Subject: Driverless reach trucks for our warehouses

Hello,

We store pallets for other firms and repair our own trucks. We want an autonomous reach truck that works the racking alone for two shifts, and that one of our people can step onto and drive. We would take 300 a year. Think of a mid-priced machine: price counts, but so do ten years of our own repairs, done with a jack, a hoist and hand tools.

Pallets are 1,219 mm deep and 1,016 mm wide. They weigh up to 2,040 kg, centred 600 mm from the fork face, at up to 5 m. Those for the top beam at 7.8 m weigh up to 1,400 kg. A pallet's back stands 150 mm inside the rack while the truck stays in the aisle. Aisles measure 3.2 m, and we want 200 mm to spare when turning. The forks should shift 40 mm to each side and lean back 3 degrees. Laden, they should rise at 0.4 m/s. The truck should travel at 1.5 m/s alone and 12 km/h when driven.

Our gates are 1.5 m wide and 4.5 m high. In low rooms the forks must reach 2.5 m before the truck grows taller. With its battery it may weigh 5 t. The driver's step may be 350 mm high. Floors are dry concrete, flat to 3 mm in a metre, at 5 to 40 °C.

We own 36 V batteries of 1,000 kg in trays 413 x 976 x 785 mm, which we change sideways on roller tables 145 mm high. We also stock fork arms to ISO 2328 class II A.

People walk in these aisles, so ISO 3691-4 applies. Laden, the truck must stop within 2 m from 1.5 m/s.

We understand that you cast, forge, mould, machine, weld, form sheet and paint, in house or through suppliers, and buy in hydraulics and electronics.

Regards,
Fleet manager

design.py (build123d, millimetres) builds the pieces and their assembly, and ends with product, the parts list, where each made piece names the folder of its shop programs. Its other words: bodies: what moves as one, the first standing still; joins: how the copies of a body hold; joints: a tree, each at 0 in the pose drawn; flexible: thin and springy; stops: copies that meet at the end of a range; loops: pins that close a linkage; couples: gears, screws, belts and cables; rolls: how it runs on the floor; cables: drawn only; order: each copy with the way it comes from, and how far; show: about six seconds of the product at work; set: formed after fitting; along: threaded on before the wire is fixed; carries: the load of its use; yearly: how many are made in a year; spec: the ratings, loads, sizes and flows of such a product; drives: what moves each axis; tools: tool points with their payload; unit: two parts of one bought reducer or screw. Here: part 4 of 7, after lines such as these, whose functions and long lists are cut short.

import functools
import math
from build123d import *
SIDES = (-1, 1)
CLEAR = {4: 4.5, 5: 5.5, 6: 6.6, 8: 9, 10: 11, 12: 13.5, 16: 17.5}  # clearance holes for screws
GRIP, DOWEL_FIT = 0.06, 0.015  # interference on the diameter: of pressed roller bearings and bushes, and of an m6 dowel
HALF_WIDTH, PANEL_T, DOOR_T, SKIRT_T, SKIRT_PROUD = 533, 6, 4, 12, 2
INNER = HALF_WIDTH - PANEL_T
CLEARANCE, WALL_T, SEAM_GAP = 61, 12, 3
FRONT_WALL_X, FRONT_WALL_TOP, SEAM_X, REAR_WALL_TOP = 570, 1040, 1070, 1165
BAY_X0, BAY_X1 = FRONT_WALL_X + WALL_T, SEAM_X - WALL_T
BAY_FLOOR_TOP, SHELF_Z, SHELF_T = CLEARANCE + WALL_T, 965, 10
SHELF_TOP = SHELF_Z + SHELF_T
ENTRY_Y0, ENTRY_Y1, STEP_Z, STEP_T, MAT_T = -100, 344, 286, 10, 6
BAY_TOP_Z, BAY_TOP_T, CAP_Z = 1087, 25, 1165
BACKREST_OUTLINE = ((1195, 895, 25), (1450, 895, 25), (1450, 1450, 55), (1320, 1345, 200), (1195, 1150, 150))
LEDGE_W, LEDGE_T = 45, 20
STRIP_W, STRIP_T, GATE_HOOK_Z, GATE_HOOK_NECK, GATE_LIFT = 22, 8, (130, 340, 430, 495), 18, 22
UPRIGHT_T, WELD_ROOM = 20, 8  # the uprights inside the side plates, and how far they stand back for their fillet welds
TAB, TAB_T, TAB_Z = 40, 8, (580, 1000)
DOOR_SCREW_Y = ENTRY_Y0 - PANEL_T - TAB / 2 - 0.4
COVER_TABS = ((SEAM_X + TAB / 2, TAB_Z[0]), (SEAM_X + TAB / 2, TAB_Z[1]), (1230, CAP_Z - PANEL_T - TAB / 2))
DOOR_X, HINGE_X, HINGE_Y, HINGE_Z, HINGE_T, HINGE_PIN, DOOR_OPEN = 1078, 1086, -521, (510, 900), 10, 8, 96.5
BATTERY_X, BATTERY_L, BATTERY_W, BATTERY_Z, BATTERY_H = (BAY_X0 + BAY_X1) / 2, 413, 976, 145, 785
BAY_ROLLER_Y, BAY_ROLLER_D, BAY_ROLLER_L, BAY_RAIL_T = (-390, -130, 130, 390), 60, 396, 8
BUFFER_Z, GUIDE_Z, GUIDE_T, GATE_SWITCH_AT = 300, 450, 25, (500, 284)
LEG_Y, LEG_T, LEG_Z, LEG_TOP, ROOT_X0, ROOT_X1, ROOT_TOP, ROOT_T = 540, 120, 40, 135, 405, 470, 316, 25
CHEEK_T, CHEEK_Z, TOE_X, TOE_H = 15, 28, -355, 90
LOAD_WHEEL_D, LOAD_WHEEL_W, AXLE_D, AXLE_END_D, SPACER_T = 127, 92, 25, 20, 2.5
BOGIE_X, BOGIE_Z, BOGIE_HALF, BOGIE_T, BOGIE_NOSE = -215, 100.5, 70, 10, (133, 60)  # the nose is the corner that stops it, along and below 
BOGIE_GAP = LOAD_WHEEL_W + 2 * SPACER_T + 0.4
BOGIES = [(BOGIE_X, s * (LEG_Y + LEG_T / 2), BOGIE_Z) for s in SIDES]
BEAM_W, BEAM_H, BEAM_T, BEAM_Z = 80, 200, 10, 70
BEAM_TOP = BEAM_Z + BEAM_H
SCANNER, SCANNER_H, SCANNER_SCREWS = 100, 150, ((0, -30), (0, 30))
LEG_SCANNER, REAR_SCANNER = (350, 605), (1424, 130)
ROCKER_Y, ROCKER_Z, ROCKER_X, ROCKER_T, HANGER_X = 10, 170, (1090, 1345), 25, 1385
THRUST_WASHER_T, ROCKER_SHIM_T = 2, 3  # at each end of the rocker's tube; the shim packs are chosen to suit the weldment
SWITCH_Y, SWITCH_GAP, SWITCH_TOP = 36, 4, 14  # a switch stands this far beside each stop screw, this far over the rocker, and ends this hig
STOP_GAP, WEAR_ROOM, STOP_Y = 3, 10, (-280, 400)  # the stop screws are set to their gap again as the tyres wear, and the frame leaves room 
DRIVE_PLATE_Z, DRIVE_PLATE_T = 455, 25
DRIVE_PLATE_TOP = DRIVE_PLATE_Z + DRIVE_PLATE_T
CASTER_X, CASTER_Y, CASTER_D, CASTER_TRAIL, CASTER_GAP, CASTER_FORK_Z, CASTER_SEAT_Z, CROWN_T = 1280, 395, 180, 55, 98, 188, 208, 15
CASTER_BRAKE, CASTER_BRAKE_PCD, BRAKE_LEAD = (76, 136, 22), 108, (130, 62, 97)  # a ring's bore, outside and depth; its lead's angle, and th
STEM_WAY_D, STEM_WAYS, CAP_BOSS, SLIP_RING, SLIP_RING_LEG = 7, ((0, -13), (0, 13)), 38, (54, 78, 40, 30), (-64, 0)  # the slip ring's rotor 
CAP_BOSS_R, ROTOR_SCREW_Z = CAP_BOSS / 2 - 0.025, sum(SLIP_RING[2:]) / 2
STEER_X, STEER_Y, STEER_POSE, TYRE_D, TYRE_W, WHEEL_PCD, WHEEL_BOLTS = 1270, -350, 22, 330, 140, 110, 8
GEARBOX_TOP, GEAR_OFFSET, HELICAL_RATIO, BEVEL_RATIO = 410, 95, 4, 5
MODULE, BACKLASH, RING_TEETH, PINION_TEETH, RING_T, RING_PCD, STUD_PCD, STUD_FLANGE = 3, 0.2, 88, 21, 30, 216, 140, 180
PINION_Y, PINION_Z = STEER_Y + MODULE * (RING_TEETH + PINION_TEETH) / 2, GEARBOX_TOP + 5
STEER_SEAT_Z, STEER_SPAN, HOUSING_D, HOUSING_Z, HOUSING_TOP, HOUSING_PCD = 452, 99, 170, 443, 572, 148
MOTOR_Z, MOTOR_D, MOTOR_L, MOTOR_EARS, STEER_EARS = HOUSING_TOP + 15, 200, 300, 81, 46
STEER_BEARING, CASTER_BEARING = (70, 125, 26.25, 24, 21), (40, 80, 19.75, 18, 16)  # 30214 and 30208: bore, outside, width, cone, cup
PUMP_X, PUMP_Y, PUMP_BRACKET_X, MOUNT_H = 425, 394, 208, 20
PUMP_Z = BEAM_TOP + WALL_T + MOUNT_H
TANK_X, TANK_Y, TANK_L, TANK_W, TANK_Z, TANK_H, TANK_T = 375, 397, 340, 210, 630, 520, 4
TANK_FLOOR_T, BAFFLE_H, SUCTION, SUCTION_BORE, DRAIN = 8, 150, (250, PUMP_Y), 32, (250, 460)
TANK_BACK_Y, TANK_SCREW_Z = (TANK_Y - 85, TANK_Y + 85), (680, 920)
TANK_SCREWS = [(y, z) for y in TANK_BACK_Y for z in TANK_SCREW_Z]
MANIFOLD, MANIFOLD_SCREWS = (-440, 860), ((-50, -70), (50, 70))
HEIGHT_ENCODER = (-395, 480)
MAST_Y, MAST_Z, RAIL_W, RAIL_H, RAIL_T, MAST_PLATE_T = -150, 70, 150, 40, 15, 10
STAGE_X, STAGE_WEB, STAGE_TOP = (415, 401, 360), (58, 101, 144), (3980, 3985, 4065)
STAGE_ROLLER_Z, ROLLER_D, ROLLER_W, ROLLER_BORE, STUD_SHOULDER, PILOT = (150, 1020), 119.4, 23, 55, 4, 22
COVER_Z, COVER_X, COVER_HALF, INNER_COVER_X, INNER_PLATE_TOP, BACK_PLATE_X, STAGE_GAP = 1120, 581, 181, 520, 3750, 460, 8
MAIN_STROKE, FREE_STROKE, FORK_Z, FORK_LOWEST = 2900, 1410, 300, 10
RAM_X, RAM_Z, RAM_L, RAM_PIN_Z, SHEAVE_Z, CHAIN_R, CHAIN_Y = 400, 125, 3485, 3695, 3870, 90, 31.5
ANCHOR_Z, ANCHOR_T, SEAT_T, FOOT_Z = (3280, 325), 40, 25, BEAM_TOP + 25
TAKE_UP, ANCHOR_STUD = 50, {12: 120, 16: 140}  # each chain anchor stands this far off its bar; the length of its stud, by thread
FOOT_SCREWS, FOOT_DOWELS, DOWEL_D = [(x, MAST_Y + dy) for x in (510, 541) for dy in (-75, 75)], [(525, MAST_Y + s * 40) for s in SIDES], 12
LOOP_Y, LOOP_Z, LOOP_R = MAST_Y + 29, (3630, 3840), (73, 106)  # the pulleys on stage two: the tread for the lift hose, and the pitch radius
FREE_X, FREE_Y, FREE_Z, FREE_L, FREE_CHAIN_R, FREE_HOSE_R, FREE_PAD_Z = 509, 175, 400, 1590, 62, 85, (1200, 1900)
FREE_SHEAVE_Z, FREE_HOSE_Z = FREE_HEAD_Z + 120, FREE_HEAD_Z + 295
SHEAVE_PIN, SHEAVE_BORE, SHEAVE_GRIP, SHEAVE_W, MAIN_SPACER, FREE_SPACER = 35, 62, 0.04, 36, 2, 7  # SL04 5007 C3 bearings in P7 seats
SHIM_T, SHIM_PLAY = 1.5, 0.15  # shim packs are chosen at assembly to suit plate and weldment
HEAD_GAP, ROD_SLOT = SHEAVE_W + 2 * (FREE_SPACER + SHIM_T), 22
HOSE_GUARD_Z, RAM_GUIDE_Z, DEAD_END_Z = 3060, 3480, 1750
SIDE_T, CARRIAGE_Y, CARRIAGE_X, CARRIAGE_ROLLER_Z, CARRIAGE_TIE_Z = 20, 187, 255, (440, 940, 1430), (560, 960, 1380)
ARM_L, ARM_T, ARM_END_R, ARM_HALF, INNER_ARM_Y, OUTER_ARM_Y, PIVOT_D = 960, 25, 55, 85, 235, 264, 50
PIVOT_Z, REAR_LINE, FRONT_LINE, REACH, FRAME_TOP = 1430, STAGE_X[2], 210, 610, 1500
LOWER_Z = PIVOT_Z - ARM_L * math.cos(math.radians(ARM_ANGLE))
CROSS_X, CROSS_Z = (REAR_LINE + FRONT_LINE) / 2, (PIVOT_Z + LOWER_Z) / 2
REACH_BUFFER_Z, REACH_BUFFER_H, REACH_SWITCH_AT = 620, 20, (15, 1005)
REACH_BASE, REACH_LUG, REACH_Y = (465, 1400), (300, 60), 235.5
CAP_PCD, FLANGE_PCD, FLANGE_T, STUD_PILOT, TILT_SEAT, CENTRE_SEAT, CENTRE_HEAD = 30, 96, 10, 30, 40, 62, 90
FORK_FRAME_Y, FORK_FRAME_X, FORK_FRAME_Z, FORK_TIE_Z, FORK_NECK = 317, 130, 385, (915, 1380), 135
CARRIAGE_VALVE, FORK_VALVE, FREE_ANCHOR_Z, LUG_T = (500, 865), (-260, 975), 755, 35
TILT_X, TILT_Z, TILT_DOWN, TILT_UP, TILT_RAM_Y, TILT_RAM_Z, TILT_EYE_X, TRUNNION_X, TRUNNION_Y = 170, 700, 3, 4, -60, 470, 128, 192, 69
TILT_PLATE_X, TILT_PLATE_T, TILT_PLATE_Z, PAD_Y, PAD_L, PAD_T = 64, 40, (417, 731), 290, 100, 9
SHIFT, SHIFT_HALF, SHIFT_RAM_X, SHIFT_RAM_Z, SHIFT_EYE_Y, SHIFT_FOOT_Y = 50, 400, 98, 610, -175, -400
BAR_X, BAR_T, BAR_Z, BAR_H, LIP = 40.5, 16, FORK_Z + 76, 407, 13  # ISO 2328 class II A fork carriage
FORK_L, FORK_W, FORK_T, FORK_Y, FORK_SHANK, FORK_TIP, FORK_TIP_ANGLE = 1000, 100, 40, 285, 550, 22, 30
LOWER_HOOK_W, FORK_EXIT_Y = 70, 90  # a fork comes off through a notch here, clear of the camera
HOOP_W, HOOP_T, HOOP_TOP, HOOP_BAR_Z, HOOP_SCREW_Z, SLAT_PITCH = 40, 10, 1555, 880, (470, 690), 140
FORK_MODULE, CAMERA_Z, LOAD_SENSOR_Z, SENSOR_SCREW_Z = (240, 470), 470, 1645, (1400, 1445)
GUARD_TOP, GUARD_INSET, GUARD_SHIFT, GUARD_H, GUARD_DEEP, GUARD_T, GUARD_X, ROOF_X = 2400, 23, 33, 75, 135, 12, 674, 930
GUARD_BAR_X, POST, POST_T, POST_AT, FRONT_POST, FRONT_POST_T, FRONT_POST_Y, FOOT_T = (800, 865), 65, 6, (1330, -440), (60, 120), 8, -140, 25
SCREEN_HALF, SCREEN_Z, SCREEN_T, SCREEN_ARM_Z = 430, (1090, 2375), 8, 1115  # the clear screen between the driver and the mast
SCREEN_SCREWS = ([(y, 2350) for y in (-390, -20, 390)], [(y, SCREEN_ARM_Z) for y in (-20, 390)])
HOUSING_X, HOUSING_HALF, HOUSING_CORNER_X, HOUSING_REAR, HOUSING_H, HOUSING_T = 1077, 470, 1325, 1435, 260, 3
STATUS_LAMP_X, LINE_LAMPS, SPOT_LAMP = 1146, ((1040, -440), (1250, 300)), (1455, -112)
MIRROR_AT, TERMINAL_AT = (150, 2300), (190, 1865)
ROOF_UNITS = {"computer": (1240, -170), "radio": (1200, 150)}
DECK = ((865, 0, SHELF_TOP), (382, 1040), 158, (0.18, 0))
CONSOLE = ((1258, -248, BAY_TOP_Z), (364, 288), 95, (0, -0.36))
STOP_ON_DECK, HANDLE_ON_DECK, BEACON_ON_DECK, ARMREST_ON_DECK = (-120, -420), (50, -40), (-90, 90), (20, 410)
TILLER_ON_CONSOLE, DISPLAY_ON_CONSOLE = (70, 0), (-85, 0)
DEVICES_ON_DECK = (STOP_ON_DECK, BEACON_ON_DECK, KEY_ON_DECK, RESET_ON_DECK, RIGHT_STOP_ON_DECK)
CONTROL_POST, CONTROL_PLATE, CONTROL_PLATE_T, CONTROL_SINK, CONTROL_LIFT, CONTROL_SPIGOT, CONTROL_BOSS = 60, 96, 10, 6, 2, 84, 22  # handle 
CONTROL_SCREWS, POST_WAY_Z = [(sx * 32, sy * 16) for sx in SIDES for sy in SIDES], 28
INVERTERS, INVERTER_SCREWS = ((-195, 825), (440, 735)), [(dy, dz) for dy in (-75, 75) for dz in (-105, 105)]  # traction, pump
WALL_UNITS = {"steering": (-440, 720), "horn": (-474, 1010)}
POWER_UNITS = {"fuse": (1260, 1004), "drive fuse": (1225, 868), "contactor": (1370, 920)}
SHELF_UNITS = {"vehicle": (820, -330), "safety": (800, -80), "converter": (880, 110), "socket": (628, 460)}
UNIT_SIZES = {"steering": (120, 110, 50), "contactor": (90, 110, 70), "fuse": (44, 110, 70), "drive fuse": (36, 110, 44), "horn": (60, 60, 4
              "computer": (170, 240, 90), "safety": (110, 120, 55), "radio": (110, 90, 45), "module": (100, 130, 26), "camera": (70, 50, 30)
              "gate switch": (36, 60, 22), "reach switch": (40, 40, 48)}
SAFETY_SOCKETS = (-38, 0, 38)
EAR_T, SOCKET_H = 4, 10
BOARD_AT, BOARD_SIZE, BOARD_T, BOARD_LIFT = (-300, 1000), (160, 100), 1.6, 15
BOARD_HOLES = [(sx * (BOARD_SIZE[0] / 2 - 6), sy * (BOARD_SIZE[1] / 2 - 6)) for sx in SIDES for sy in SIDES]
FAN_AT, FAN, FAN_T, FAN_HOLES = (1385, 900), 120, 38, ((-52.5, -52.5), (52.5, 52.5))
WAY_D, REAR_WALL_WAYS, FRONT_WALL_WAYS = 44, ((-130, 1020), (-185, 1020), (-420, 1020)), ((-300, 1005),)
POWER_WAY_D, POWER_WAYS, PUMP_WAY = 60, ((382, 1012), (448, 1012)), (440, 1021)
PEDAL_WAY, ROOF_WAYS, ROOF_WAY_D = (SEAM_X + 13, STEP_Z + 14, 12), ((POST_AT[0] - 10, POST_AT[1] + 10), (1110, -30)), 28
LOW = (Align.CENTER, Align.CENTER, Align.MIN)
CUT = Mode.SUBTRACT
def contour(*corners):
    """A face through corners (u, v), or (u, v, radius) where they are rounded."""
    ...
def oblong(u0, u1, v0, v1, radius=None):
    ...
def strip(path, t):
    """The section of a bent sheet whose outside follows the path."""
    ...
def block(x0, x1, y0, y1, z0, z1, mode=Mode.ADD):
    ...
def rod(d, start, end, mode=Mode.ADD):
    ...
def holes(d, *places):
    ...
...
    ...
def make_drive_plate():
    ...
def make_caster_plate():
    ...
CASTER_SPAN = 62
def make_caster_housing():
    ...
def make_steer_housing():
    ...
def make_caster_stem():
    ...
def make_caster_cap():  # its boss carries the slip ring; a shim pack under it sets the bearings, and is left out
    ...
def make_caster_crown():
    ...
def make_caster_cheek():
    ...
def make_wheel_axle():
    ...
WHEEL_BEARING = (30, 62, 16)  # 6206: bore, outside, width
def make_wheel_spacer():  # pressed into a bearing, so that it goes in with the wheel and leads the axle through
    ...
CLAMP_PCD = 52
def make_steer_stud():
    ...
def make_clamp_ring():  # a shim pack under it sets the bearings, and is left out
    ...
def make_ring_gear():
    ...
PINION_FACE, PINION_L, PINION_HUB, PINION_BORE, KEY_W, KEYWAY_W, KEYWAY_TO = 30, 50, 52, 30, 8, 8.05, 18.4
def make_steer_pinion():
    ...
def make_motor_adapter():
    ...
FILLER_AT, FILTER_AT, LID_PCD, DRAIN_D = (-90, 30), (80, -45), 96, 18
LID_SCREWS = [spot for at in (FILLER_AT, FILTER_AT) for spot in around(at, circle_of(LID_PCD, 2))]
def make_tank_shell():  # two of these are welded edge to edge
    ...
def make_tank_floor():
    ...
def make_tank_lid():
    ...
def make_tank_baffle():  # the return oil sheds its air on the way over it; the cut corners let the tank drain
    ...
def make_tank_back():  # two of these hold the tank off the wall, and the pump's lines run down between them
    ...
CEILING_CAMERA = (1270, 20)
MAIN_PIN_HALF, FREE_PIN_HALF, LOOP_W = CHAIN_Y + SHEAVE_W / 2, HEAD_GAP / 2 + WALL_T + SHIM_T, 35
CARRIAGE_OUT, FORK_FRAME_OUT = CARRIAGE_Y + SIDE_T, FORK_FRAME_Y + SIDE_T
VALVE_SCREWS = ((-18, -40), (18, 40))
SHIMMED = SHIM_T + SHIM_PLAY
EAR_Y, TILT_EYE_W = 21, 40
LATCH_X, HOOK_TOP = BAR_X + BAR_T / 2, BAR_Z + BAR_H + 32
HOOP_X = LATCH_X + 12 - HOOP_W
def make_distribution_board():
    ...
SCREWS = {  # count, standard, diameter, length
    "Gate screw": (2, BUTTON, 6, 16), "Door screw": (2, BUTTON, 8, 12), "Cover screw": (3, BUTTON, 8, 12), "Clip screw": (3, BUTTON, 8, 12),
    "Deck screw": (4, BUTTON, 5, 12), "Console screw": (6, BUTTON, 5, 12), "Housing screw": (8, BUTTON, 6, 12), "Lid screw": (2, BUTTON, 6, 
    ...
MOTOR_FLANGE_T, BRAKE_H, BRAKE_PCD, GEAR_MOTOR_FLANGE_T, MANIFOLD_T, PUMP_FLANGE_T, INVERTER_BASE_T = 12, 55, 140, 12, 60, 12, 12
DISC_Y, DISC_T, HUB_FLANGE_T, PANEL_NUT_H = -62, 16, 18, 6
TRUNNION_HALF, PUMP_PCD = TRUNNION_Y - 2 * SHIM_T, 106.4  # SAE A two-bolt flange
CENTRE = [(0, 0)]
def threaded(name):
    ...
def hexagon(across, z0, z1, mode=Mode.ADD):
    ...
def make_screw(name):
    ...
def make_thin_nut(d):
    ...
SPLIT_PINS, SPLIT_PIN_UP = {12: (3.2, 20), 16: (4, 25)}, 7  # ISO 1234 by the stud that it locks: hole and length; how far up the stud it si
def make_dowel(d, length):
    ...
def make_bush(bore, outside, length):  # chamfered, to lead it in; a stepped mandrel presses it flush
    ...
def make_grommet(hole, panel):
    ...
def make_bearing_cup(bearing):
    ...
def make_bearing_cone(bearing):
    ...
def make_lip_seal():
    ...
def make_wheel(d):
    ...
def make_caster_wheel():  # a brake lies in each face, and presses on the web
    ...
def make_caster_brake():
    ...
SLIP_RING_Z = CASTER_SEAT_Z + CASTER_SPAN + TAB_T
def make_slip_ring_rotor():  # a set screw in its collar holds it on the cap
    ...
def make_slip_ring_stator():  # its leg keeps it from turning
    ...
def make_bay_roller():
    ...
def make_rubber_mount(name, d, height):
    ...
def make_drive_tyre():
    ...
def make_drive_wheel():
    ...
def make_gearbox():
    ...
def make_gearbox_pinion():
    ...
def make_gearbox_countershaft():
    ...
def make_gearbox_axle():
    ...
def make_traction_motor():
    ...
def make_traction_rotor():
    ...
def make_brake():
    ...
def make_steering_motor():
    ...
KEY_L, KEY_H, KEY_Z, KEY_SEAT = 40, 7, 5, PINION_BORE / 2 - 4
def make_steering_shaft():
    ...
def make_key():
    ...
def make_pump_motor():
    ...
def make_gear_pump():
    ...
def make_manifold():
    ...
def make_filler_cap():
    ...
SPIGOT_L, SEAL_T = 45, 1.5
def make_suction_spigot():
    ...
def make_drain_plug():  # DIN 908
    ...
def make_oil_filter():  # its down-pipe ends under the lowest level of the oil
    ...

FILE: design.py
def make_fork():  # a forged arm with welded hooks, to ISO 2328 class II A
    top, bottom, back = BAR_Z + BAR_H, BAR_Z - 0.6, BAR_X + BAR_T + 0.5
    run = FORK_TIP / math.tan(math.radians(FORK_TIP_ANGLE))
    with BuildPart() as fork:
        extrude(contour((-FORK_L, FORK_Z + FORK_T), (-FORK_L, FORK_Z + FORK_T - 12), (-450, FORK_Z), (FORK_T, FORK_Z, 25), (FORK_T, top), (back, top), (back, top - LIP), (back + 20, top - LIP), (back + 20, HOOK_TOP, 8),
                        (FORK_T - 8, HOOK_TOP), (FORK_T - 8, FORK_Z + FORK_SHANK, 8), (0, FORK_Z + FORK_SHANK, 12), (0, FORK_Z + FORK_T, 20)), FORK_W)
        extrude(Plane.XY.offset((FORK_W - LOWER_HOOK_W) / 2) * contour((FORK_T, bottom - 30), (back + 20, bottom - 30, 8), (back + 20, BAR_Z + LIP), (back, BAR_Z + LIP), (back, bottom), (FORK_T, bottom)), LOWER_HOOK_W)
        for edge, inward in ((0, FORK_TIP), (FORK_W, FORK_W - FORK_TIP)):
            extrude(Plane.XZ.offset(-FORK_Z) * contour((-FORK_L, inward), (-FORK_L, edge), (run - FORK_L, edge)), -FORK_T, mode=CUT)
        threaded("Fork")
    return fork.part


# Bought parts: battery, electrics, sensors and controls

CELLS = [((i - 1) * (BATTERY_L - 12) / 3, (k - 2.5) * (BATTERY_W - 12) / 6) for i in range(3) for k in range(6)]
CELL_TOP = BATTERY_H - 25


def make_battery_tray():
    with BuildPart() as tray:
        Box(BATTERY_L, BATTERY_W, BATTERY_H, align=LOW)
        block(6 - BATTERY_L / 2, BATTERY_L / 2 - 6, 6 - BATTERY_W / 2, BATTERY_W / 2 - 6, 8, BATTERY_H, CUT)
    return tray.part


def make_battery_cells():
    with BuildPart() as cells:
        block(6 - BATTERY_L / 2, BATTERY_L / 2 - 6, 6 - BATTERY_W / 2, BATTERY_W / 2 - 6, 8, CELL_TOP - 20)
        with Locations(*((x, y, CELL_TOP - 20) for x, y in CELLS)):
            Box((BATTERY_L - 12) / 3 - 4, (BATTERY_W - 12) / 6 - 4, 20, align=LOW)
            Cylinder(20, 38, align=LOW)  # filler caps
        with Locations(*((x + 42 * (-1) ** k, (y + onward) / 2, CELL_TOP) for k, ((x, y), (_, onward)) in enumerate(zip(CELLS, CELLS[1:])) if onward > y)):
            Box(20, 110, 14, align=LOW)  # links
    return cells.part


POWER_STUD, PLUG_L, PLUG_Z = 28, 80, 29


def make_unit(unit):
    """A boxed unit with two ears and, on some, a keyed socket."""
    width, length, height = UNIT_SIZES[unit]
    with BuildPart() as box:
        extrude(oblong(-width / 2, width / 2, -length / 2, length / 2, 8), height)
        chamfer(box.faces().sort_by(Axis.Z)[-1].edges(), 3)
        extrude(oblong(-14, 14, -length / 2 - 18, length / 2 + 18, 6), EAR_T)
        holes(CLEAR[6], *ears_of(unit))
        if unit in ("camera", "horn"):
            Cylinder(20, height + 4, align=LOW)
        if unit in POWER_UNITS:
            with Locations(*((0, s * POWER_STUD, 0) for s in SIDES)):
                Cylinder(7, height + 16, align=LOW)
        if unit == "socket":
            block(-30.2, 30.2, -length / 2, -4.8, PLUG_Z - 13.2, PLUG_Z + 13.2, CUT)
        elif unit in ("contactor", *WALL_UNITS, *SHELF_UNITS, *ROOF_UNITS):
            for v in SAFETY_SOCKETS if unit == "safety" else (0,):
                extrude(Pos(0, v) * contour((-15, -10), (15, -10), (15, 6), (11, 10), (-15, 10)), height + SOCKET_H)
    return box.part


def make_battery_plug():
    face = -UNIT_SIZES["socket"][1] / 2
    with BuildPart() as plug:
        block(-35, 35, face - PLUG_L, face, PLUG_Z - 17, PLUG_Z + 17)
        block(-30, 30, face, -5, PLUG_Z - 13, PLUG_Z + 13)
        extrude(Plane.XZ.offset(60 - face) * strip([(35, PLUG_Z), (35, PLUG_Z + 55, 14), (-35, PLUG_Z + 55, 14), (-35, PLUG_Z)], 8), 16)  # the handle
    return plug.part


def make_entry_switch():
    with BuildPart() as mat:
        entry_blank()
        holes(13, *around(REAR_SCANNER, SCANNER_SCREWS))
    return mat.part


INVERTER_H, INVERTER_STUDS = 62, (-48, -24, 0, 24, 48)


def make_inverter():
    with BuildPart() as box:
        extrude(oblong(-85, 85, -115, 115, 8), INVERTER_BASE_T)
        extrude(oblong(-66, 66, -110, 110, 10), INVERTER_H)
        for x in INVERTER_STUDS:
            rod(16, (x, 70, 0), (x, 70, INVERTER_H + SOCKET_H))  # U, V, W, B+ and B-
        block(-24, 24, -80, -56, 0, INVERTER_H + SOCKET_H)
        holes(CLEAR[6], *INVERTER_SCREWS)
    return box.part


def make_fan():
    with BuildPart() as fan:
        extrude(oblong(-FAN / 2, FAN / 2, -FAN / 2, FAN / 2, 6), FAN_T)
        Hole(FAN / 2 - 3)
        Cylinder(26, FAN_T, align=LOW)
        with PolarLocations(FAN / 3 + 1, 7), Locations(Pos(0, 0, FAN_T / 2) * Rot(40, 0, 0)):
            Box(FAN / 3 - 7, 30, 2)
        holes(CLEAR[4], *FAN_HOLES)
    return fan.part


def make_stop_switch():  # drawn as one solid with its lock nut
    with BuildPart() as switch:
        hexagon(17, 0, 4)
        rod(12, (0, 0, 0), (0, 0, SWITCH_TOP))
        threaded("Stop switch")
    return switch.part


def make_standoff():
    with BuildPart() as post:
        hexagon(7, 0, BOARD_LIFT)
        threaded("Standoff")
    return post.part


def make_safety_scanner():
    half = SCANNER / 2
    with BuildPart() as scanner:
        extrude(oblong(-half, half, -half, half, 25), -85)
        revolved((0, -85), (36, -85), (46, 12 - SCANNER_H), (48, 12 - SCANNER_H), (48, -SCANNER_H, 3), (0, -SCANNER_H))
        threaded("Safety scanner")
    return scanner.part


def round_device(name, *profile):
    with BuildPart() as device:
        revolved((0, 0), *profile, (0, profile[-1][1]))
        threaded(name)
    return device.part


def make_stop_button():
    return round_device("Stop button", (15, 0), (15, 14), (10, 14), (10, 22), (20, 22), (20, 44, 10))


def make_key_switch():
    with BuildPart() as switch:
        add(round_device("Key switch", (15, 0), (15, 6), (11, 8), (11, 14)))
        extrude(Plane.XZ * contour((-4, 14), (4, 14), (4, 20), (11, 24), (11, 42, 8), (-11, 42, 8), (-11, 24), (-4, 20)), 1.25, both=True)
    return switch.part


def make_reset_button():
    return round_device("Reset button", (15, 0), (15, 9), (11, 9), (11, 12, 1))


def make_beacon():
    return round_device("Beacon", (45, 0), (45, 20), (41, 20), (38, 105, 20))


def make_status_lamp():
    return round_device("Status lamp", (32, 0), (32, 6), (24, 6), (22, 18, 9))


def make_ceiling_camera():
    return round_device("Ceiling camera", (38, 0), (38, 10), (26, 10), (24, 26, 12))


CONTROL_GRIP = 12


def control_base(*profile):
    """A control's body, on a spigot that stands on its plate and a boss that centres it; its flange stays clear of the pod."""
    boss, spigot, foot = CONTROL_BOSS / 2, CONTROL_SPIGOT / 2, -CONTROL_SINK - CONTROL_PLATE_T
    revolved((0, foot), (boss - 1, foot), (boss, foot + 1), (boss, -CONTROL_SINK), (spigot, -CONTROL_SINK), (spigot, CONTROL_LIFT), (48, CONTROL_LIFT), *profile, (0, profile[-1][1]))
    holes(CLEAR[6], *CONTROL_SCREWS)
    with Locations(*((x, y, CONTROL_GRIP - CONTROL_SINK) for x, y in CONTROL_SCREWS)):
        Cylinder(5.5, 40, align=LOW, mode=CUT)


def make_tiller():
    with BuildPart() as tiller:
        control_base((48, 14), (72, 16), (72, 30, 8))
        with Locations((0, 48, 30)):
            Cylinder(9, 14, align=LOW)
            with Locations((0, 0, 28)):
                Sphere(22)
    return tiller.part

def make_control_handle():
    with BuildPart() as handle:
        control_base((44, 12), (16, 30), (14, 60))
        with Locations(facing(Y, 0, 0, 68)):
            Cylinder(22, 130)
        fillet(handle.edges().filter_by(GeomType.CIRCLE).filter_by(lambda edge: abs(edge.center().Y) > 60), 12)
    return handle.part


def make_display():
    with BuildPart() as display:
        extrude(oblong(-55, 55, -80, 80, 12), 30)
        block(-42, 42, -66, 66, 29, 30, CUT)
        threaded("Display")
    return display.part


def make_stud_lamp(name, width, height):
    with BuildPart() as lamp:
        Cylinder(10, 12, align=LOW)
        extrude(Plane.XY.offset(12) * oblong(-10, width - 10, -width / 2, width / 2, 8), height)
        threaded(name)
    return lamp.part


LAMP_DROP = 125


def make_line_lamp():
    with BuildPart() as lamp:
        rod(24, (0, 0, 0), (0, 0, -LAMP_DROP))
        with Locations(Pos(0, 0, -LAMP_DROP) * Rot(0, -18, 0)):
            Box(190, 45, 40)
        threaded("Line lamp")
    return lamp.part


def make_spot_lamp():
    with BuildPart() as lamp:
        rod(22, (0, 0, 0), (0, 0, -LAMP_DROP))
        rod(56, (-35, 0, 12 - LAMP_DROP), (25, 0, -12 - LAMP_DROP))
        threaded("Spot lamp")
    return lamp.part


MIRROR_D, MIRROR_DROP = 205, 132


def make_mirror():
    with BuildPart() as mirror_unit:
        extrude(oblong(-18, 18, -MIRROR_DROP - 18, 18, 10), 5)
        rod(22, (0, -MIRROR_DROP, 0), (0, -MIRROR_DROP, 36))
        with Locations((0, -MIRROR_DROP, 36)):
            Cylinder(MIRROR_D / 2, 14, align=LOW)
        fillet(mirror_unit.faces().sort_by(Axis.Z)[-1].edges(), 9)
        Hole(CLEAR[10] / 2)
    return mirror_unit.part


# Where the copies stand. Of a left and a right copy, the left one comes first.

def spread(places, spots, z=0):
    return [place * Pos(u, v, z) for place in places for u, v in spots]


def outward(x, distance, z, sense=1):
    """On both sides of the mast, with +Z away from it or, by sense -1, toward it."""
    return [facing(Y * (side * sense), x, off_mast(side, distance), z) for side in SIDES]


def on_flanks(inner, t):
    return [side_view(side * inner, side * (inner + t)) for side in SIDES]


def on_mast_flanks(distance, t):
    return [beside_mast(side, distance, t) for side in SIDES]


def rail_at(stage, side):
    return Pos(STAGE_X[stage], off_mast(side, STAGE_WEB[stage]), MAST_Z) * Rot(0, 0, 90 - 90 * side)


def unit_screws(*units):
    return [at for unit in units for at in spread([UNIT_AT[unit]], ears_of(unit), EAR_T)]


OVER = Rot(180, 0, 0)
TERMINAL_X, SCREEN_BACK, SENSOR_BRACKET = GUARD_X - GUARD_T, GUARD_X + SCREEN_T, facing(-Y, HOOP_X + HOOP_W / 2, -SHIFT_HALF - HOOP_T, 0)
UNIT_AT = {**{unit: end_view(SEAM_X, *at) for unit, at in WALL_UNITS.items()}, **{unit: Pos(*at, SHELF_TOP) for unit, at in SHELF_UNITS.items()}, **{unit: Pos(*at, GUARD_TOP) for unit, at in ROOF_UNITS.items()},
           **{unit: facing(Y, x, ENTRY_Y1 + PANEL_T, z) * Rot(0, 0, 90 * ("fuse" in unit)) for unit, (x, z) in POWER_UNITS.items()},
           "module": facing(-Y, FORK_MODULE[0], off_mast(-1, FORK_FRAME_OUT), FORK_MODULE[1]), "camera": facing(-X, BAR_X, 0, CAMERA_Z), "terminal": end_view(SCREEN_BACK, *TERMINAL_AT),
           "encoder": facing(-X, FRONT_WALL_X, *HEIGHT_ENCODER), "load": SENSOR_BRACKET * Pos(0, LOAD_SENSOR_Z, TAB_T), "reach switch": facing(-X, CARRIAGE_X, *REACH_SWITCH_AT)}
GATE_SWITCHES = [end_view(BAY_X0, side * GATE_SWITCH_AT[0], GATE_SWITCH_AT[1]) for side in SIDES]
BAY_WALLS = ((BAY_X0, 1), (BAY_X1, -1))
GATE_HOOKS = [*((wall, z) for z in GATE_HOOK_Z[:2] for wall in BAY_WALLS), *zip(BAY_WALLS, GATE_HOOK_Z[2:])]
BOGIE_PLATES = [facing(Y, x, y + s * (BOGIE_GAP + BOGIE_T) / 2 - BOGIE_T / 2, z) for x, y, z in BOGIES for s in SIDES]
STOPS = [Pos(STOP_X, y, z) for y, z in zip(STOP_Y, (DRIVE_PLATE_TOP, ROCKER_TOP))]
AXLES = [facing(Y, *at) for at in WHEELS]
WHEEL_SIDES = [axle * turn for axle in AXLES for turn in (OVER, Pos())]
CASTER_BRAKES, SLIP_RING_AT = [at * Pos(0, 0, CASTER_GAP / 2) for at in WHEEL_SIDES[-2:]], Pos(CASTER_X, CASTER_Y, SLIP_RING_Z)
LEG_SCANNERS = [Pos(LEG_SCANNER[0], side * LEG_SCANNER[1], ROOT_TOP - WALL_T) for side in SIDES]
REAR_SCANNER_AT = Pos(*REAR_SCANNER, STEP_Z - STEP_T)
ROCKER_AT, STEER_AT, CASTER_AT = facing(X, SEAM_X + ROCKER_END, ROCKER_Y, ROCKER_Z), Pos(STEER_X, STEER_Y), Pos(CASTER_X, CASTER_Y, CASTER_SEAT_Z)
ROCKER_ENDS = [facing(X, SEAM_X, ROCKER_Y, ROCKER_Z), facing(-X, HANGER_X, ROCKER_Y, ROCKER_Z)]
STEER_BEARINGS = [STEER_AT * Pos(0, 0, STEER_SEAT_Z + STEER_BEARING[2]) * OVER, STEER_AT * Pos(0, 0, STEER_SEAT_Z + STEER_SPAN - STEER_BEARING[2])]
CASTER_BEARINGS = [CASTER_AT * Pos(0, 0, CASTER_BEARING[2]) * OVER, CASTER_AT * Pos(0, 0, CASTER_SPAN - CASTER_BEARING[2])]
CLAMP_AT, MOTOR_AT = DRIVE_UNIT * Pos(0, 0, STEER_SEAT_Z + STEER_SPAN), STEER_AT * Pos(0, 0, MOTOR_Z) * Rot(0, 0, 90)
STEERING_MOTOR_AT, PINION_AT = Pos(STEER_X, PINION_Y, DRIVE_PLATE_TOP), PINION * Pos(0, 0, PINION_Z)
PUMP_AT, TANK_LID_AT, MANIFOLD_AT = Pos(PUMP_X, PUMP_Y, PUMP_Z), Pos(TANK_X, TANK_Y, TANK_Z + TANK_H), facing(-X, FRONT_WALL_X, *MANIFOLD)
SPIGOT_AT, DRAIN_AT = (facing(-Z, *at, TANK_Z - TANK_FLOOR_T) for at in (SUCTION, DRAIN))
FAN_PLACE, BOARD_PLACE = facing(-Y, FAN_AT[0], ENTRY_Y0 - PANEL_T, FAN_AT[1]), end_view(SEAM_X + BOARD_LIFT, *BOARD_AT)
WAYS = [end_view(x, *at) for x, ways in ((FRONT_WALL_X, FRONT_WALL_WAYS), (BAY_X1, REAR_WALL_WAYS)) for at in ways]
HOUSING_AT, LID_Z = Pos(0, 0, GUARD_TOP + HOUSING_H / 2), GUARD_TOP + HOUSING_H
DECK_DEVICES = [on_pod(DECK, place) for place in DEVICES_ON_DECK]
DISPLAY_AT, CONTROLS = on_pod(CONSOLE, DISPLAY_ON_CONSOLE), [on_pod(DECK, HANDLE_ON_DECK), on_pod(CONSOLE, TILLER_ON_CONSOLE) * Rot(0, 0, 90)]
CONTROL_POSTS = [Pos(*pod[0]) * Pos(post_top(pod, place).X, post_top(pod, place).Y) for pod, place in ((DECK, HANDLE_ON_DECK), (CONSOLE, TILLER_ON_CONSOLE))]
SCREEN_FIXINGS = [end_view(SCREEN_BACK, *at) for row in SCREEN_SCREWS for at in row]
STATUS_LAMPS = [HOUSING_AT * facing(Y * side, STATUS_LAMP_X, side * HOUSING_HALF, 0) for side in SIDES]
CEILING_CAMERA_AT = Pos(*CEILING_CAMERA, LID_Z + HOUSING_T)
ROLLER_STUDS = [*(at for stage in (1, 2) for side in (0, 1) for z in STAGE_ROLLER_Z for at in [outward(STAGE_X[stage - 1], STAGE_WEB[stage], z, -1)[side]]),
                *(outward(REAR_LINE, CARRIAGE_Y, z, -1)[side] for side in (0, 1) for z in CARRIAGE_ROLLER_Z), *outward(REAR_LINE, INNER_ARM_Y, LOWER_Z, -1), *outward(FRONT_LINE, OUTER_ARM_Y + ARM_T, LOWER_Z)]
SHEAVES = [*outward(RAM_X, CHAIN_Y, SHEAVE_Z), facing(X, FREE_X, FREE_Y, FREE_SHEAVE_Z)]
FREE_PINS = [facing(X, FREE_X, FREE_Y, z) for z in (FREE_SHEAVE_Z, FREE_HOSE_Z)]
SHEAVE_SHIMS = [*(at * OVER * Pos(0, 0, SHEAVE_W / 2 + MAIN_SPACER) for at in SHEAVES[:2]),
                *(pin * turn * Pos(0, 0, z - SHIM_T) for pin, z in ((FREE_PINS[0], HEAD_GAP / 2), *((pin, FREE_PIN_HALF) for pin in FREE_PINS)) for turn in (OVER, Pos()))]
LOOP_STUDS, LOOP_X = [facing(X, INNER_COVER_X, LOOP_Y, z) for z in LOOP_Z], INNER_COVER_X + LOOP_W / 2 + 1.65
MAIN_ANCHORS = [Pos(RAM_X + sense * CHAIN_R, off_mast(side, CHAIN_Y), z + ANCHOR_T) for sense, z in zip((1, -1), ANCHOR_Z) for side in SIDES]
FREE_ANCHORS = [Pos(FREE_X, FREE_Y + FREE_CHAIN_R, DEAD_END_Z), Pos(FREE_X, FREE_Y - FREE_CHAIN_R, FREE_ANCHOR_Z)]
SPLIT_PIN_AT = {d: facing(X, d / 2, 0, TAKE_UP + SPLIT_PIN_UP - length) for d, length in ANCHOR_STUD.items()}
ARM_PIVOTS = ((REAR_LINE, PIVOT_Z), (CROSS_X, CROSS_Z))
PIVOT_CAPS = [at for x, z in ARM_PIVOTS for at in outward(x, OUTER_ARM_Y + ARM_T + SHIMMED, z)]
PIVOT_SHIMS = [*(at for x, z in ARM_PIVOTS for y in (OUTER_ARM_Y - SHIMMED, OUTER_ARM_Y + ARM_T) for at in outward(x, y + SHIM_PLAY / 2, z)), *outward(FRONT_LINE, INNER_ARM_Y + ARM_T + SHIM_PLAY / 2, PIVOT_Z)]
REACH_RAMS = [Location(Plane((REACH_BASE[0], off_mast(side, REACH_Y), REACH_BASE[1]), x_dir=Y, z_dir=REACH_WAY)) for side in SIDES]
RAM_STUDS, RAM_BOSSES = outward(REACH_BASE[0], CARRIAGE_OUT, REACH_BASE[1]), outward(REACH_EYE[0], OUTER_ARM_Y, REACH_EYE[1], -1)
SHIFT_STUD = end_view(BAR_X + BAR_T, SHIFT_EYE_Y, SHIFT_RAM_Z)
WIRE_SCREW = facing(-Y, CARRIAGE_VALVE[0] + VALVE_SCREWS[1][0], off_mast(-1, CARRIAGE_OUT), CARRIAGE_VALVE[1] + VALVE_SCREWS[1][1])
FORK_PIVOT_PINS = [at * Rot(0, 0, -90) for at in outward(FRONT_LINE, FORK_FRAME_OUT, PIVOT_Z)]
TILT_AXES = [*outward(TILT_X, FORK_FRAME_OUT, TILT_Z), *(facing(Y * side, TRUNNION_X, TILT_RAM_Y + side * TRUNNION_HALF, TILT_RAM_Z) for side in SIDES)]  # at the outer faces of their bushes
TILT_PINS = spread(TILT_AXES, CENTRE, 2 * SHIM_T + SIDE_T)
TILT_RAM, SHIFT_RAM = facing(-X, TRUNNION_X, TILT_RAM_Y, TILT_RAM_Z), facing(Y, SHIFT_RAM_X, SHIFT_FOOT_Y, SHIFT_RAM_Z)
EYE_PIN = facing(Y, TILT_EYE_X, TILT_RAM_Y - EAR_Y - SIDE_T, TILT_RAM_Z)
VALVES = [facing(Y, CARRIAGE_VALVE[0], off_mast(1, CARRIAGE_OUT), CARRIAGE_VALVE[1]) * Rot(0, 0, 180), end_view(FORK_FRAME_X + SIDE_T, *FORK_VALVE)]
PADS = [facing(Y * s, TILT_PLATE_X + TILT_PLATE_T / 2, y, z + s * PAD_T) for s, z in zip(SIDES, TILT_PLATE_Z) for y in (-PAD_Y, PAD_Y)]

if __name__ == "__main__":
    assembly = Compound(children=[
        Pos(0, 0, CLEARANCE) * make_bay_floor(),  # Bay floor-1
        end_view(FRONT_WALL_X) * make_front_wall(),  # Front wall-1
        end_view(BAY_X1) * make_rear_wall(),  # Rear wall-1
        Pos(0, 0, SHELF_Z) * make_shelf(),  # Shelf-1
        Pos(0, 0, SHELF_TOP) * make_post_pad(),  # Post pad-1
        end_view(BAY_X0) * make_tie_doubler(),  # Tie doubler-1
        *[Pos(x, 0, GUIDE_Z) * Rot(0, 0, 90 - 90 * s) * make_battery_guide() for x, s in BAY_WALLS],  # Battery guide
        *[end_view(x) * make_roller_rail() for x in (BATTERY_X - BAY_ROLLER_L / 2 - BAY_RAIL_T, BATTERY_X + BAY_ROLLER_L / 2)],  # Roller rail
        *[Location(Plane((x, side * (INNER - STRIP_T / 2), 0), x_dir=X * s, z_dir=Y * -s)) * make_gate_strip() for side in SIDES for x, s in BAY_WALLS],  # Gate strip
        *[at * make_gate_tab() for at in on_flanks(INNER - TAB_T, TAB_T)],  # Gate tab
        *[at * make_side_plate() for at in on_flanks(INNER, PANEL_T)],  # Side plate
        *[at * make_frame_upright() for at in on_flanks(INNER - UPRIGHT_T, UPRIGHT_T)],  # Frame upright
        Pos() * make_skirt(),  # Skirt-1
        Pos(0, 0, STEP_Z - STEP_T) * make_step_plate(),  # Step plate-1
        side_view(ENTRY_Y0 - PANEL_T, ENTRY_Y0) * make_left_wall(),  # Left wall-1
        side_view(ENTRY_Y1, ENTRY_Y1 + PANEL_T) * make_right_wall(),  # Right wall-1
        Pos(0, 0, BACKREST_OUTLINE[0][1] - LEDGE_T) * make_ledge(),  # Ledge-1
        Pos(0, 0, BAY_TOP_Z - BAY_TOP_T) * make_bay_top(),  # Bay top-1
        Pos(0, 0, CAP_Z - PANEL_T) * make_right_cap(),  # Right cap-1
        CONTROL_POSTS[0] * make_handle_post(),  # Handle post-1
        CONTROL_POSTS[1] * make_tiller_post(),  # Tiller post-1
        *[at * Pos(0, 0, -CONTROL_SINK - CONTROL_PLATE_T) * make_control_plate() for at in CONTROLS],  # Control plate
        *[at * end_view(-CONTROL_POST / 2, 0, POST_WAY_Z) * make_grommet(ROOF_WAY_D, POST_T) for at in CONTROL_POSTS],  # Post grommet
        end_view(HANGER_X) * make_hanger(),  # Hanger-1
        side_view(ROCKER_Y, ROCKER_Y + WALL_T) * make_bumper_stay(),  # Bumper stay-1
        *[at * Pos(0, 0, STOP_LIFT) * make_stop_lug() for at in STOPS],  # Stop lug
        *[at * Pos(0, 0, STOP_GAP + SCREWS["Stop screw"][3]) * make_screw("Stop screw") for at in STOPS],  # Stop screw
        *[at * Pos(0, 0, STOP_LIFT + LUG_T) * make_thin_nut(16) for at in STOPS],  # Stop nut
        *[at * Pos(0, SWITCH_Y, STOP_LIFT + LUG_T) * make_stop_switch() for at in STOPS],  # Stop switch
        *[Location(on_bow(DOOR_SCREW_Y, z).offset(-DOOR_T - TAB_T - 0.1)) * make_tab() for z in TAB_Z],  # Door tab
        *[facing(-Y, x, HALF_WIDTH - DOOR_T, z) * make_tab() for x, z in COVER_TABS],  # Cover tab
        *[Pos(HINGE_X, HINGE_Y, z) * make_hinge_lug() for z in HINGE_Z],  # Hinge lug
        *[Pos(HINGE_X, HINGE_Y, z) * make_dowel(HINGE_PIN, 2 * HINGE_T) for z in HINGE_Z],  # Hinge pin
        facing(Y, FRONT_WALL_X - BEAM_W / 2, ROOT_T - LEG_Y, BEAM_Z + BEAM_H / 2) * make_cross_beam(),  # Cross beam-1
        *[at * make_root_plate() for at in on_flanks(LEG_Y - ROOT_T, ROOT_T)],  # Root plate
        *[at * make_leg() for at in on_flanks(LEG_Y, LEG_T)],  # Leg
        *[at * make_root_block() for at in on_flanks(LEG_Y, LEG_T)],  # Root block
        *[side_view(side * y, side * (y + CHEEK_T)) * make_wheel_cheek() for side in SIDES for y in (LEG_Y - CHEEK_T, LEG_Y + LEG_T)],  # Wheel cheek
        *[Pos(TOE_X, side * (LEG_Y + LEG_T / 2), LEG_TOP - TOE_H) * make_toe() for side in SIDES],  # Toe
        *[at * make_scanner_hood() for at in LEG_SCANNERS],  # Scanner hood
        Pos(0, 0, BEAM_TOP) * make_mast_seat(),  # Mast seat-1
        *[Pos(*at, BEAM_TOP) * make_dowel(DOWEL_D + DOWEL_FIT, 40) for at in FOOT_DOWELS],  # Foot dowel
        Pos(0, 0, BEAM_TOP) * make_pump_bracket(),  # Pump bracket-1

        *[at * make_wheel(LOAD_WHEEL_D) for at in AXLES[:4]],  # Load wheel
        AXLES[4] * make_caster_wheel(),  # Caster wheel-1
        *[at * make_caster_brake() for at in CASTER_BRAKES],  # Caster brake
        *[at * make_screw("Caster brake screw") for at in spread(CASTER_BRAKES, circle_of(CASTER_BRAKE_PCD, 2), SIDE_T)],  # Caster brake screw
        *[at * Pos(0, 0, LOAD_WHEEL_W / 2 - WHEEL_BEARING[2]) * ring(40.6, *WHEEL_BEARING[1:]) for at in WHEEL_SIDES],  # Wheel bearing outer
        *[at * Pos(0, 0, LOAD_WHEEL_W / 2 - WHEEL_BEARING[2]) * ring(WHEEL_BEARING[0], 40, WHEEL_BEARING[2]) for at in WHEEL_SIDES],  # Wheel bearing inner
        *[at * Pos(0, 0, LOAD_WHEEL_W / 2) * OVER * make_wheel_spacer() for at in WHEEL_SIDES],  # Wheel spacer
        *[at * make_bogie_axle() for at in AXLES[:4]],  # Bogie axle
        *[at * Pos(0, 0, BOGIE_T) * OVER * make_bogie_plate() for at in BOGIE_PLATES],  # Bogie plate
        *[at * make_bush(AXLE_D, BOGIE_BUSH_D, BOGIE_T) for at in BOGIE_PLATES],  # Bogie bush
        *[facing(Y, *at) * make_bogie_pin() for at in BOGIES],  # Bogie pin
        *[Pos(x, y + side * (LEG_T + CHEEK_T) / 2, z + AXLE_D / 2 - 0.01 + 16) * make_screw("Bogie screw") for x, y, z in BOGIES for side in SIDES],  # Bogie screw
        AXLES[4] * make_wheel_axle(),  # Wheel axle-1
        *[Pos(*CASTER_WHEEL) * facing(-Z, 0, side * (CASTER_GAP + SIDE_T) / 2, 0.01 - AXLE_D / 2 - 16) * make_screw("Axle screw") for side in SIDES],  # Axle screw
        *[at * make_safety_scanner() for at in (*LEG_SCANNERS, REAR_SCANNER_AT)],  # Safety scanner
        *[at * make_screw("Leg scanner screw") for at in spread(LEG_SCANNERS, SCANNER_SCREWS, WALL_T)],  # Leg scanner screw
        *[at * make_screw("Rear scanner screw") for at in spread([REAR_SCANNER_AT], SCANNER_SCREWS, STEP_T)],  # Rear scanner screw

        *[end_view(x) * make_rocker_plate() for x in ROCKER_X],  # Rocker plate
        side_view(RISER[1] - SIDE_T, RISER[1]) * make_rocker_web(),  # Rocker web-1
        end_view(ROCKER_X[1] + ROCKER_T) * make_rocker_gusset(),  # Rocker gusset-1
        ROCKER_AT * make_rocker_tube(),  # Rocker tube-1
        *[ROCKER_AT * Pos(0, 0, z) * make_bush(PIVOT_D, PIVOT_D + 5, 40) for z in (0, ROCKER_L - 40)],  # Rocker bush
        *[at * ring(PIVOT_D + 0.2, ROCKER_D, ROCKER_SHIM_T - 0.1) for at in ROCKER_ENDS],  # Rocker shim
        *[at * Pos(0, 0, ROCKER_SHIM_T - 0.1) * ring(PIVOT_D + 0.2, 78, THRUST_WASHER_T) for at in ROCKER_ENDS],  # Thrust washer
        end_view(BAY_X1, ROCKER_Y, ROCKER_Z) * make_rocker_shaft(),  # Rocker shaft-1
        *[at * make_screw("Rocker screw") for at in spread([facing(-X, BAY_X1, ROCKER_Y, ROCKER_Z)], ROCKER_SCREWS, FLANGE_T)],  # Rocker screw
        Pos(0, 0, DRIVE_PLATE_Z) * make_drive_plate(),  # Drive plate-1
        Pos(0, 0, ROCKER_TOP - ROCKER_T) * make_caster_plate(),  # Caster plate-1
        CASTER_AT * make_caster_housing(),  # Caster housing-1
        *[at * make_bearing_cup(CASTER_BEARING) for at in CASTER_BEARINGS],  # Caster bearing cup
        *[at * make_bearing_cone(CASTER_BEARING) for at in CASTER_BEARINGS],  # Caster bearing cone
        CASTER_AT * make_caster_stem(),  # Caster stem-1
        CASTER_AT * Pos(0, 0, CASTER_SPAN) * make_caster_cap(),  # Caster cap-1
        SLIP_RING_AT * Pos(0, 0, SLIP_RING[2]) * make_screw("Caster screw"),  # Caster screw-1
        SLIP_RING_AT * make_slip_ring_rotor(),  # Slip ring rotor-1
        SLIP_RING_AT * facing(X, CAP_BOSS_R + SCREWS["Rotor screw"][3], 0, ROTOR_SCREW_Z) * make_screw("Rotor screw"),  # Rotor screw-1
        SLIP_RING_AT * make_slip_ring_stator(),  # Slip ring stator-1
        SLIP_RING_AT * Pos(*SLIP_RING_LEG, 2) * make_screw("Slip ring screw"),  # Slip ring screw-1
        Pos(CASTER_X, CASTER_Y, CASTER_FORK_Z) * make_caster_crown(),  # Caster crown-1
        *[Pos(CASTER_X, CASTER_Y) * at * make_caster_cheek() for at in on_flanks(CASTER_GAP / 2, SIDE_T)],  # Caster cheek
        STEER_AT * Pos(0, 0, STEER_SEAT_Z) * make_steer_housing(),  # Steer housing-1
        *[at * make_bearing_cup(STEER_BEARING) for at in STEER_BEARINGS],  # Steer bearing cup
        *[at * make_bearing_cone(STEER_BEARING) for at in STEER_BEARINGS],  # Steer bearing cone
        STEER_AT * Pos(0, 0, HOUSING_Z) * make_lip_seal(),  # Steer seal-1
        DRIVE_UNIT * Pos(0, 0, STEER_SEAT_Z) * make_steer_stud(),  # Steer stud-1
        *[at * make_screw("Stud screw") for at in spread([DRIVE_UNIT], circle_of(STUD_PCD, 6, 30), GEARBOX_TOP + 18)],  # Stud screw
        CLAMP_AT * make_clamp_ring(),  # Clamp ring-1
        *[at * make_screw("Clamp screw") for at in spread([CLAMP_AT], circle_of(CLAMP_PCD, 4, 45), FLANGE_T)],  # Clamp screw
        DRIVE_UNIT * Pos(0, 0, GEARBOX_TOP) * make_ring_gear(),  # Ring gear-1
        *[at * make_screw("Ring gear screw") for at in spread([DRIVE_UNIT], circle_of(RING_PCD, 6), GEARBOX_TOP + RING_T)],  # Ring gear screw
        DRIVE_UNIT * make_gearbox(),  # Gearbox-1
        DRIVE_UNIT * make_gearbox_pinion(),  # Gearbox pinion-1
        DRIVE_UNIT * Pos(0, GEAR_OFFSET) * make_gearbox_countershaft(),  # Gearbox countershaft-1
        WHEEL_AXIS * make_gearbox_axle(),  # Gearbox axle-1
        WHEEL_AXIS * make_drive_wheel(),  # Drive wheel-1
        WHEEL_AXIS * make_drive_tyre(),  # Drive tyre-1
        *[at * OVER * make_screw("Wheel bolt") for at in spread([WHEEL_AXIS], circle_of(WHEEL_PCD, WHEEL_BOLTS), DISC_Y)],  # Wheel bolt
        STEER_AT * Pos(0, 0, HOUSING_TOP) * make_motor_adapter(),  # Motor adapter-1

        *[at * make_screw("Adapter screw") for at in spread([STEER_AT], circle_of(HOUSING_PCD, 4), MOTOR_Z)],  # Adapter screw
        MOTOR_AT * make_traction_motor(),  # Traction motor-1
        DRIVE_UNIT * Pos(0, 0, MOTOR_Z) * make_traction_rotor(),  # Traction rotor-1
        *[at * make_screw("Traction motor screw") for at in spread([MOTOR_AT], square_of(MOTOR_EARS), MOTOR_FLANGE_T)],  # Traction motor screw
        MOTOR_AT * Pos(0, 0, MOTOR_L) * make_brake(),  # Brake-1
        *[at * make_screw("Brake screw") for at in spread([MOTOR_AT], circle_of(BRAKE_PCD, 3), MOTOR_L + BRAKE_H)],  # Brake screw
        STEERING_MOTOR_AT * make_steering_motor(),  # Steering motor-1
        PINION_AT * make_steering_shaft(),  # Steering shaft-1
        PINION_AT * Pos(KEY_SEAT, 0, KEY_Z) * make_key(),  # Pinion key-1
        PINION_AT * make_steer_pinion(),  # Steer pinion-1
        PINION_AT * facing(-X, 0.01 - PINION_BORE / 2 - 10, 0, 40) * make_screw("Pinion screw"),  # Pinion screw-1
        *[at * make_screw("Steering motor screw") for at in spread([STEERING_MOTOR_AT], square_of(STEER_EARS), GEAR_MOTOR_FLANGE_T)],  # Steering motor screw

        *[at * make_rubber_mount("Pump mount", 40, MOUNT_H) for at in spread([PUMP_AT], square_of(MOTOR_EARS), -MOUNT_H)],  # Pump mount
        PUMP_AT * Rot(0, 0, 90) * make_pump_motor(),  # Pump motor-1
        PUMP_AT * make_gear_pump(),  # Gear pump-1
        *[at * OVER * make_screw("Pump flange screw") for at in spread([PUMP_AT], circle_of(PUMP_PCD, 2), -PUMP_FLANGE_T)],  # Pump flange screw
        *[at * make_screw("Pump screw") for at in spread([PUMP_AT], square_of(MOTOR_EARS), PUMP_FLANGE_T)],  # Pump screw
        Pos() * make_pump_cover(),  # Pump cover-1
        *[facing(-X, PUMP_BRACKET_X - HOUSING_T, y, BEAM_TOP + WALL_T / 2) * make_screw("Pump cover screw") for y in PUMP_COVER_SCREW_Y],  # Pump cover screw
        *[Pos(TANK_X, TANK_Y, TANK_Z) * Rot(0, 0, turn) * make_tank_shell() for turn in (0, 180)],  # Tank shell
        end_view(TANK_X, TANK_Y, TANK_Z) * make_tank_baffle(),  # Tank baffle-1
        Pos(TANK_X, TANK_Y, TANK_Z - TANK_FLOOR_T) * make_tank_floor(),  # Tank floor-1
        TANK_LID_AT * make_tank_lid(),  # Tank lid-1
        *[end_view(TANK_X + TANK_L / 2, y) * make_tank_back() for y in TANK_BACK_Y],  # Tank back
        SPIGOT_AT * make_suction_spigot(),  # Suction spigot-1
        DRAIN_AT * ring(DRAIN_D + 0.2, 22, SEAL_T),  # Drain seal-1
        DRAIN_AT * Pos(0, 0, SEAL_T) * make_drain_plug(),  # Drain plug-1
        *[end_view(BAY_X0, *at) * make_screw("Tank screw") for at in TANK_SCREWS],  # Tank screw
        TANK_LID_AT * Pos(*FILLER_AT, PANEL_T) * make_filler_cap(),  # Filler cap-1
        TANK_LID_AT * Pos(*FILTER_AT, PANEL_T) * make_oil_filter(),  # Oil filter-1
        *[at * make_screw("Tank lid screw") for at in spread([TANK_LID_AT], LID_SCREWS, PANEL_T + FLANGE_T)],  # Tank lid screw
        MANIFOLD_AT * make_manifold(),  # Manifold-1
        *[at * make_screw("Manifold screw") for at in spread([MANIFOLD_AT], flipped(MANIFOLD_SCREWS), MANIFOLD_T)],  # Manifold screw
        UNIT_AT["encoder"] * make_unit("encoder"),  # Height encoder-1
        *[at * make_screw("Encoder screw") for at in unit_screws("encoder")],  # Encoder screw

        *[at * make_grommet(WAY_D, WALL_T) for at in WAYS],  # Wall grommet
        *[at * make_grommet(POWER_WAY_D, WALL_T) for at in (*(end_view(BAY_X1, *at) for at in POWER_WAYS), end_view(FRONT_WALL_X, *PUMP_WAY))],  # Power grommet
        Pos(*CONSOLE[0][:2], BAY_TOP_Z - BAY_TOP_T) * make_grommet(WAY_D, BAY_TOP_T),  # Console grommet-1
        *[end_view(SEAM_X, *at) * make_inverter() for at in INVERTERS],  # Inverter
        *[at * make_screw("Inverter screw") for at in spread([end_view(SEAM_X, *at) for at in INVERTERS], INVERTER_SCREWS, INVERTER_BASE_T)],  # Inverter screw
        UNIT_AT["steering"] * make_unit("steering"),  # Steering module-1
        UNIT_AT["contactor"] * make_unit("contactor"),  # Contactor-1
        UNIT_AT["fuse"] * make_unit("fuse"),  # Main fuse-1
        UNIT_AT["drive fuse"] * make_unit("drive fuse"),  # Drive fuse-1
        *[at * make_screw("Power unit screw") for at in unit_screws(*POWER_UNITS)],  # Power unit screw
        UNIT_AT["horn"] * make_unit("horn"),  # Horn-1
        *[at * make_screw("Wall unit screw") for at in unit_screws(*WALL_UNITS)],  # Wall unit screw
        *[at * make_standoff() for at in spread([BOARD_PLACE], BOARD_HOLES, -BOARD_LIFT)],  # Standoff
        BOARD_PLACE * make_distribution_board(),  # Distribution board-1
        *[at * make_screw("Board screw") for at in spread([BOARD_PLACE], BOARD_HOLES, BOARD_T)],  # Board screw
        FAN_PLACE * make_fan(),  # Fan-1
        *[at * make_screw("Fan screw") for at in spread([FAN_PLACE], FAN_HOLES, FAN_T)],  # Fan screw
        UNIT_AT["vehicle"] * make_unit("vehicle"),  # Vehicle module-1
        UNIT_AT["safety"] * make_unit("safety"),  # Safety controller-1
        UNIT_AT["converter"] * make_unit("converter"),  # Converter-1
        UNIT_AT["socket"] * make_unit("socket"),  # Battery socket-1
        UNIT_AT["socket"] * make_battery_plug(),  # Battery plug-1
        *[at * make_screw("Shelf unit screw") for at in unit_screws(*SHELF_UNITS)],  # Shelf unit screw
        *[at * make_unit("gate switch") for at in GATE_SWITCHES],  # Gate switch
        *[at * make_screw("Switch screw") for at in spread(GATE_SWITCHES, ears_of("gate switch"), EAR_T)],  # Switch screw
        *[facing(X, BATTERY_X, y, BATTERY_Z - BAY_ROLLER_D / 2) * make_bay_roller() for y in BAY_ROLLER_Y],  # Bay roller
        Pos(BATTERY_X, 0, BATTERY_Z) * make_battery_tray(),  # Battery tray-1
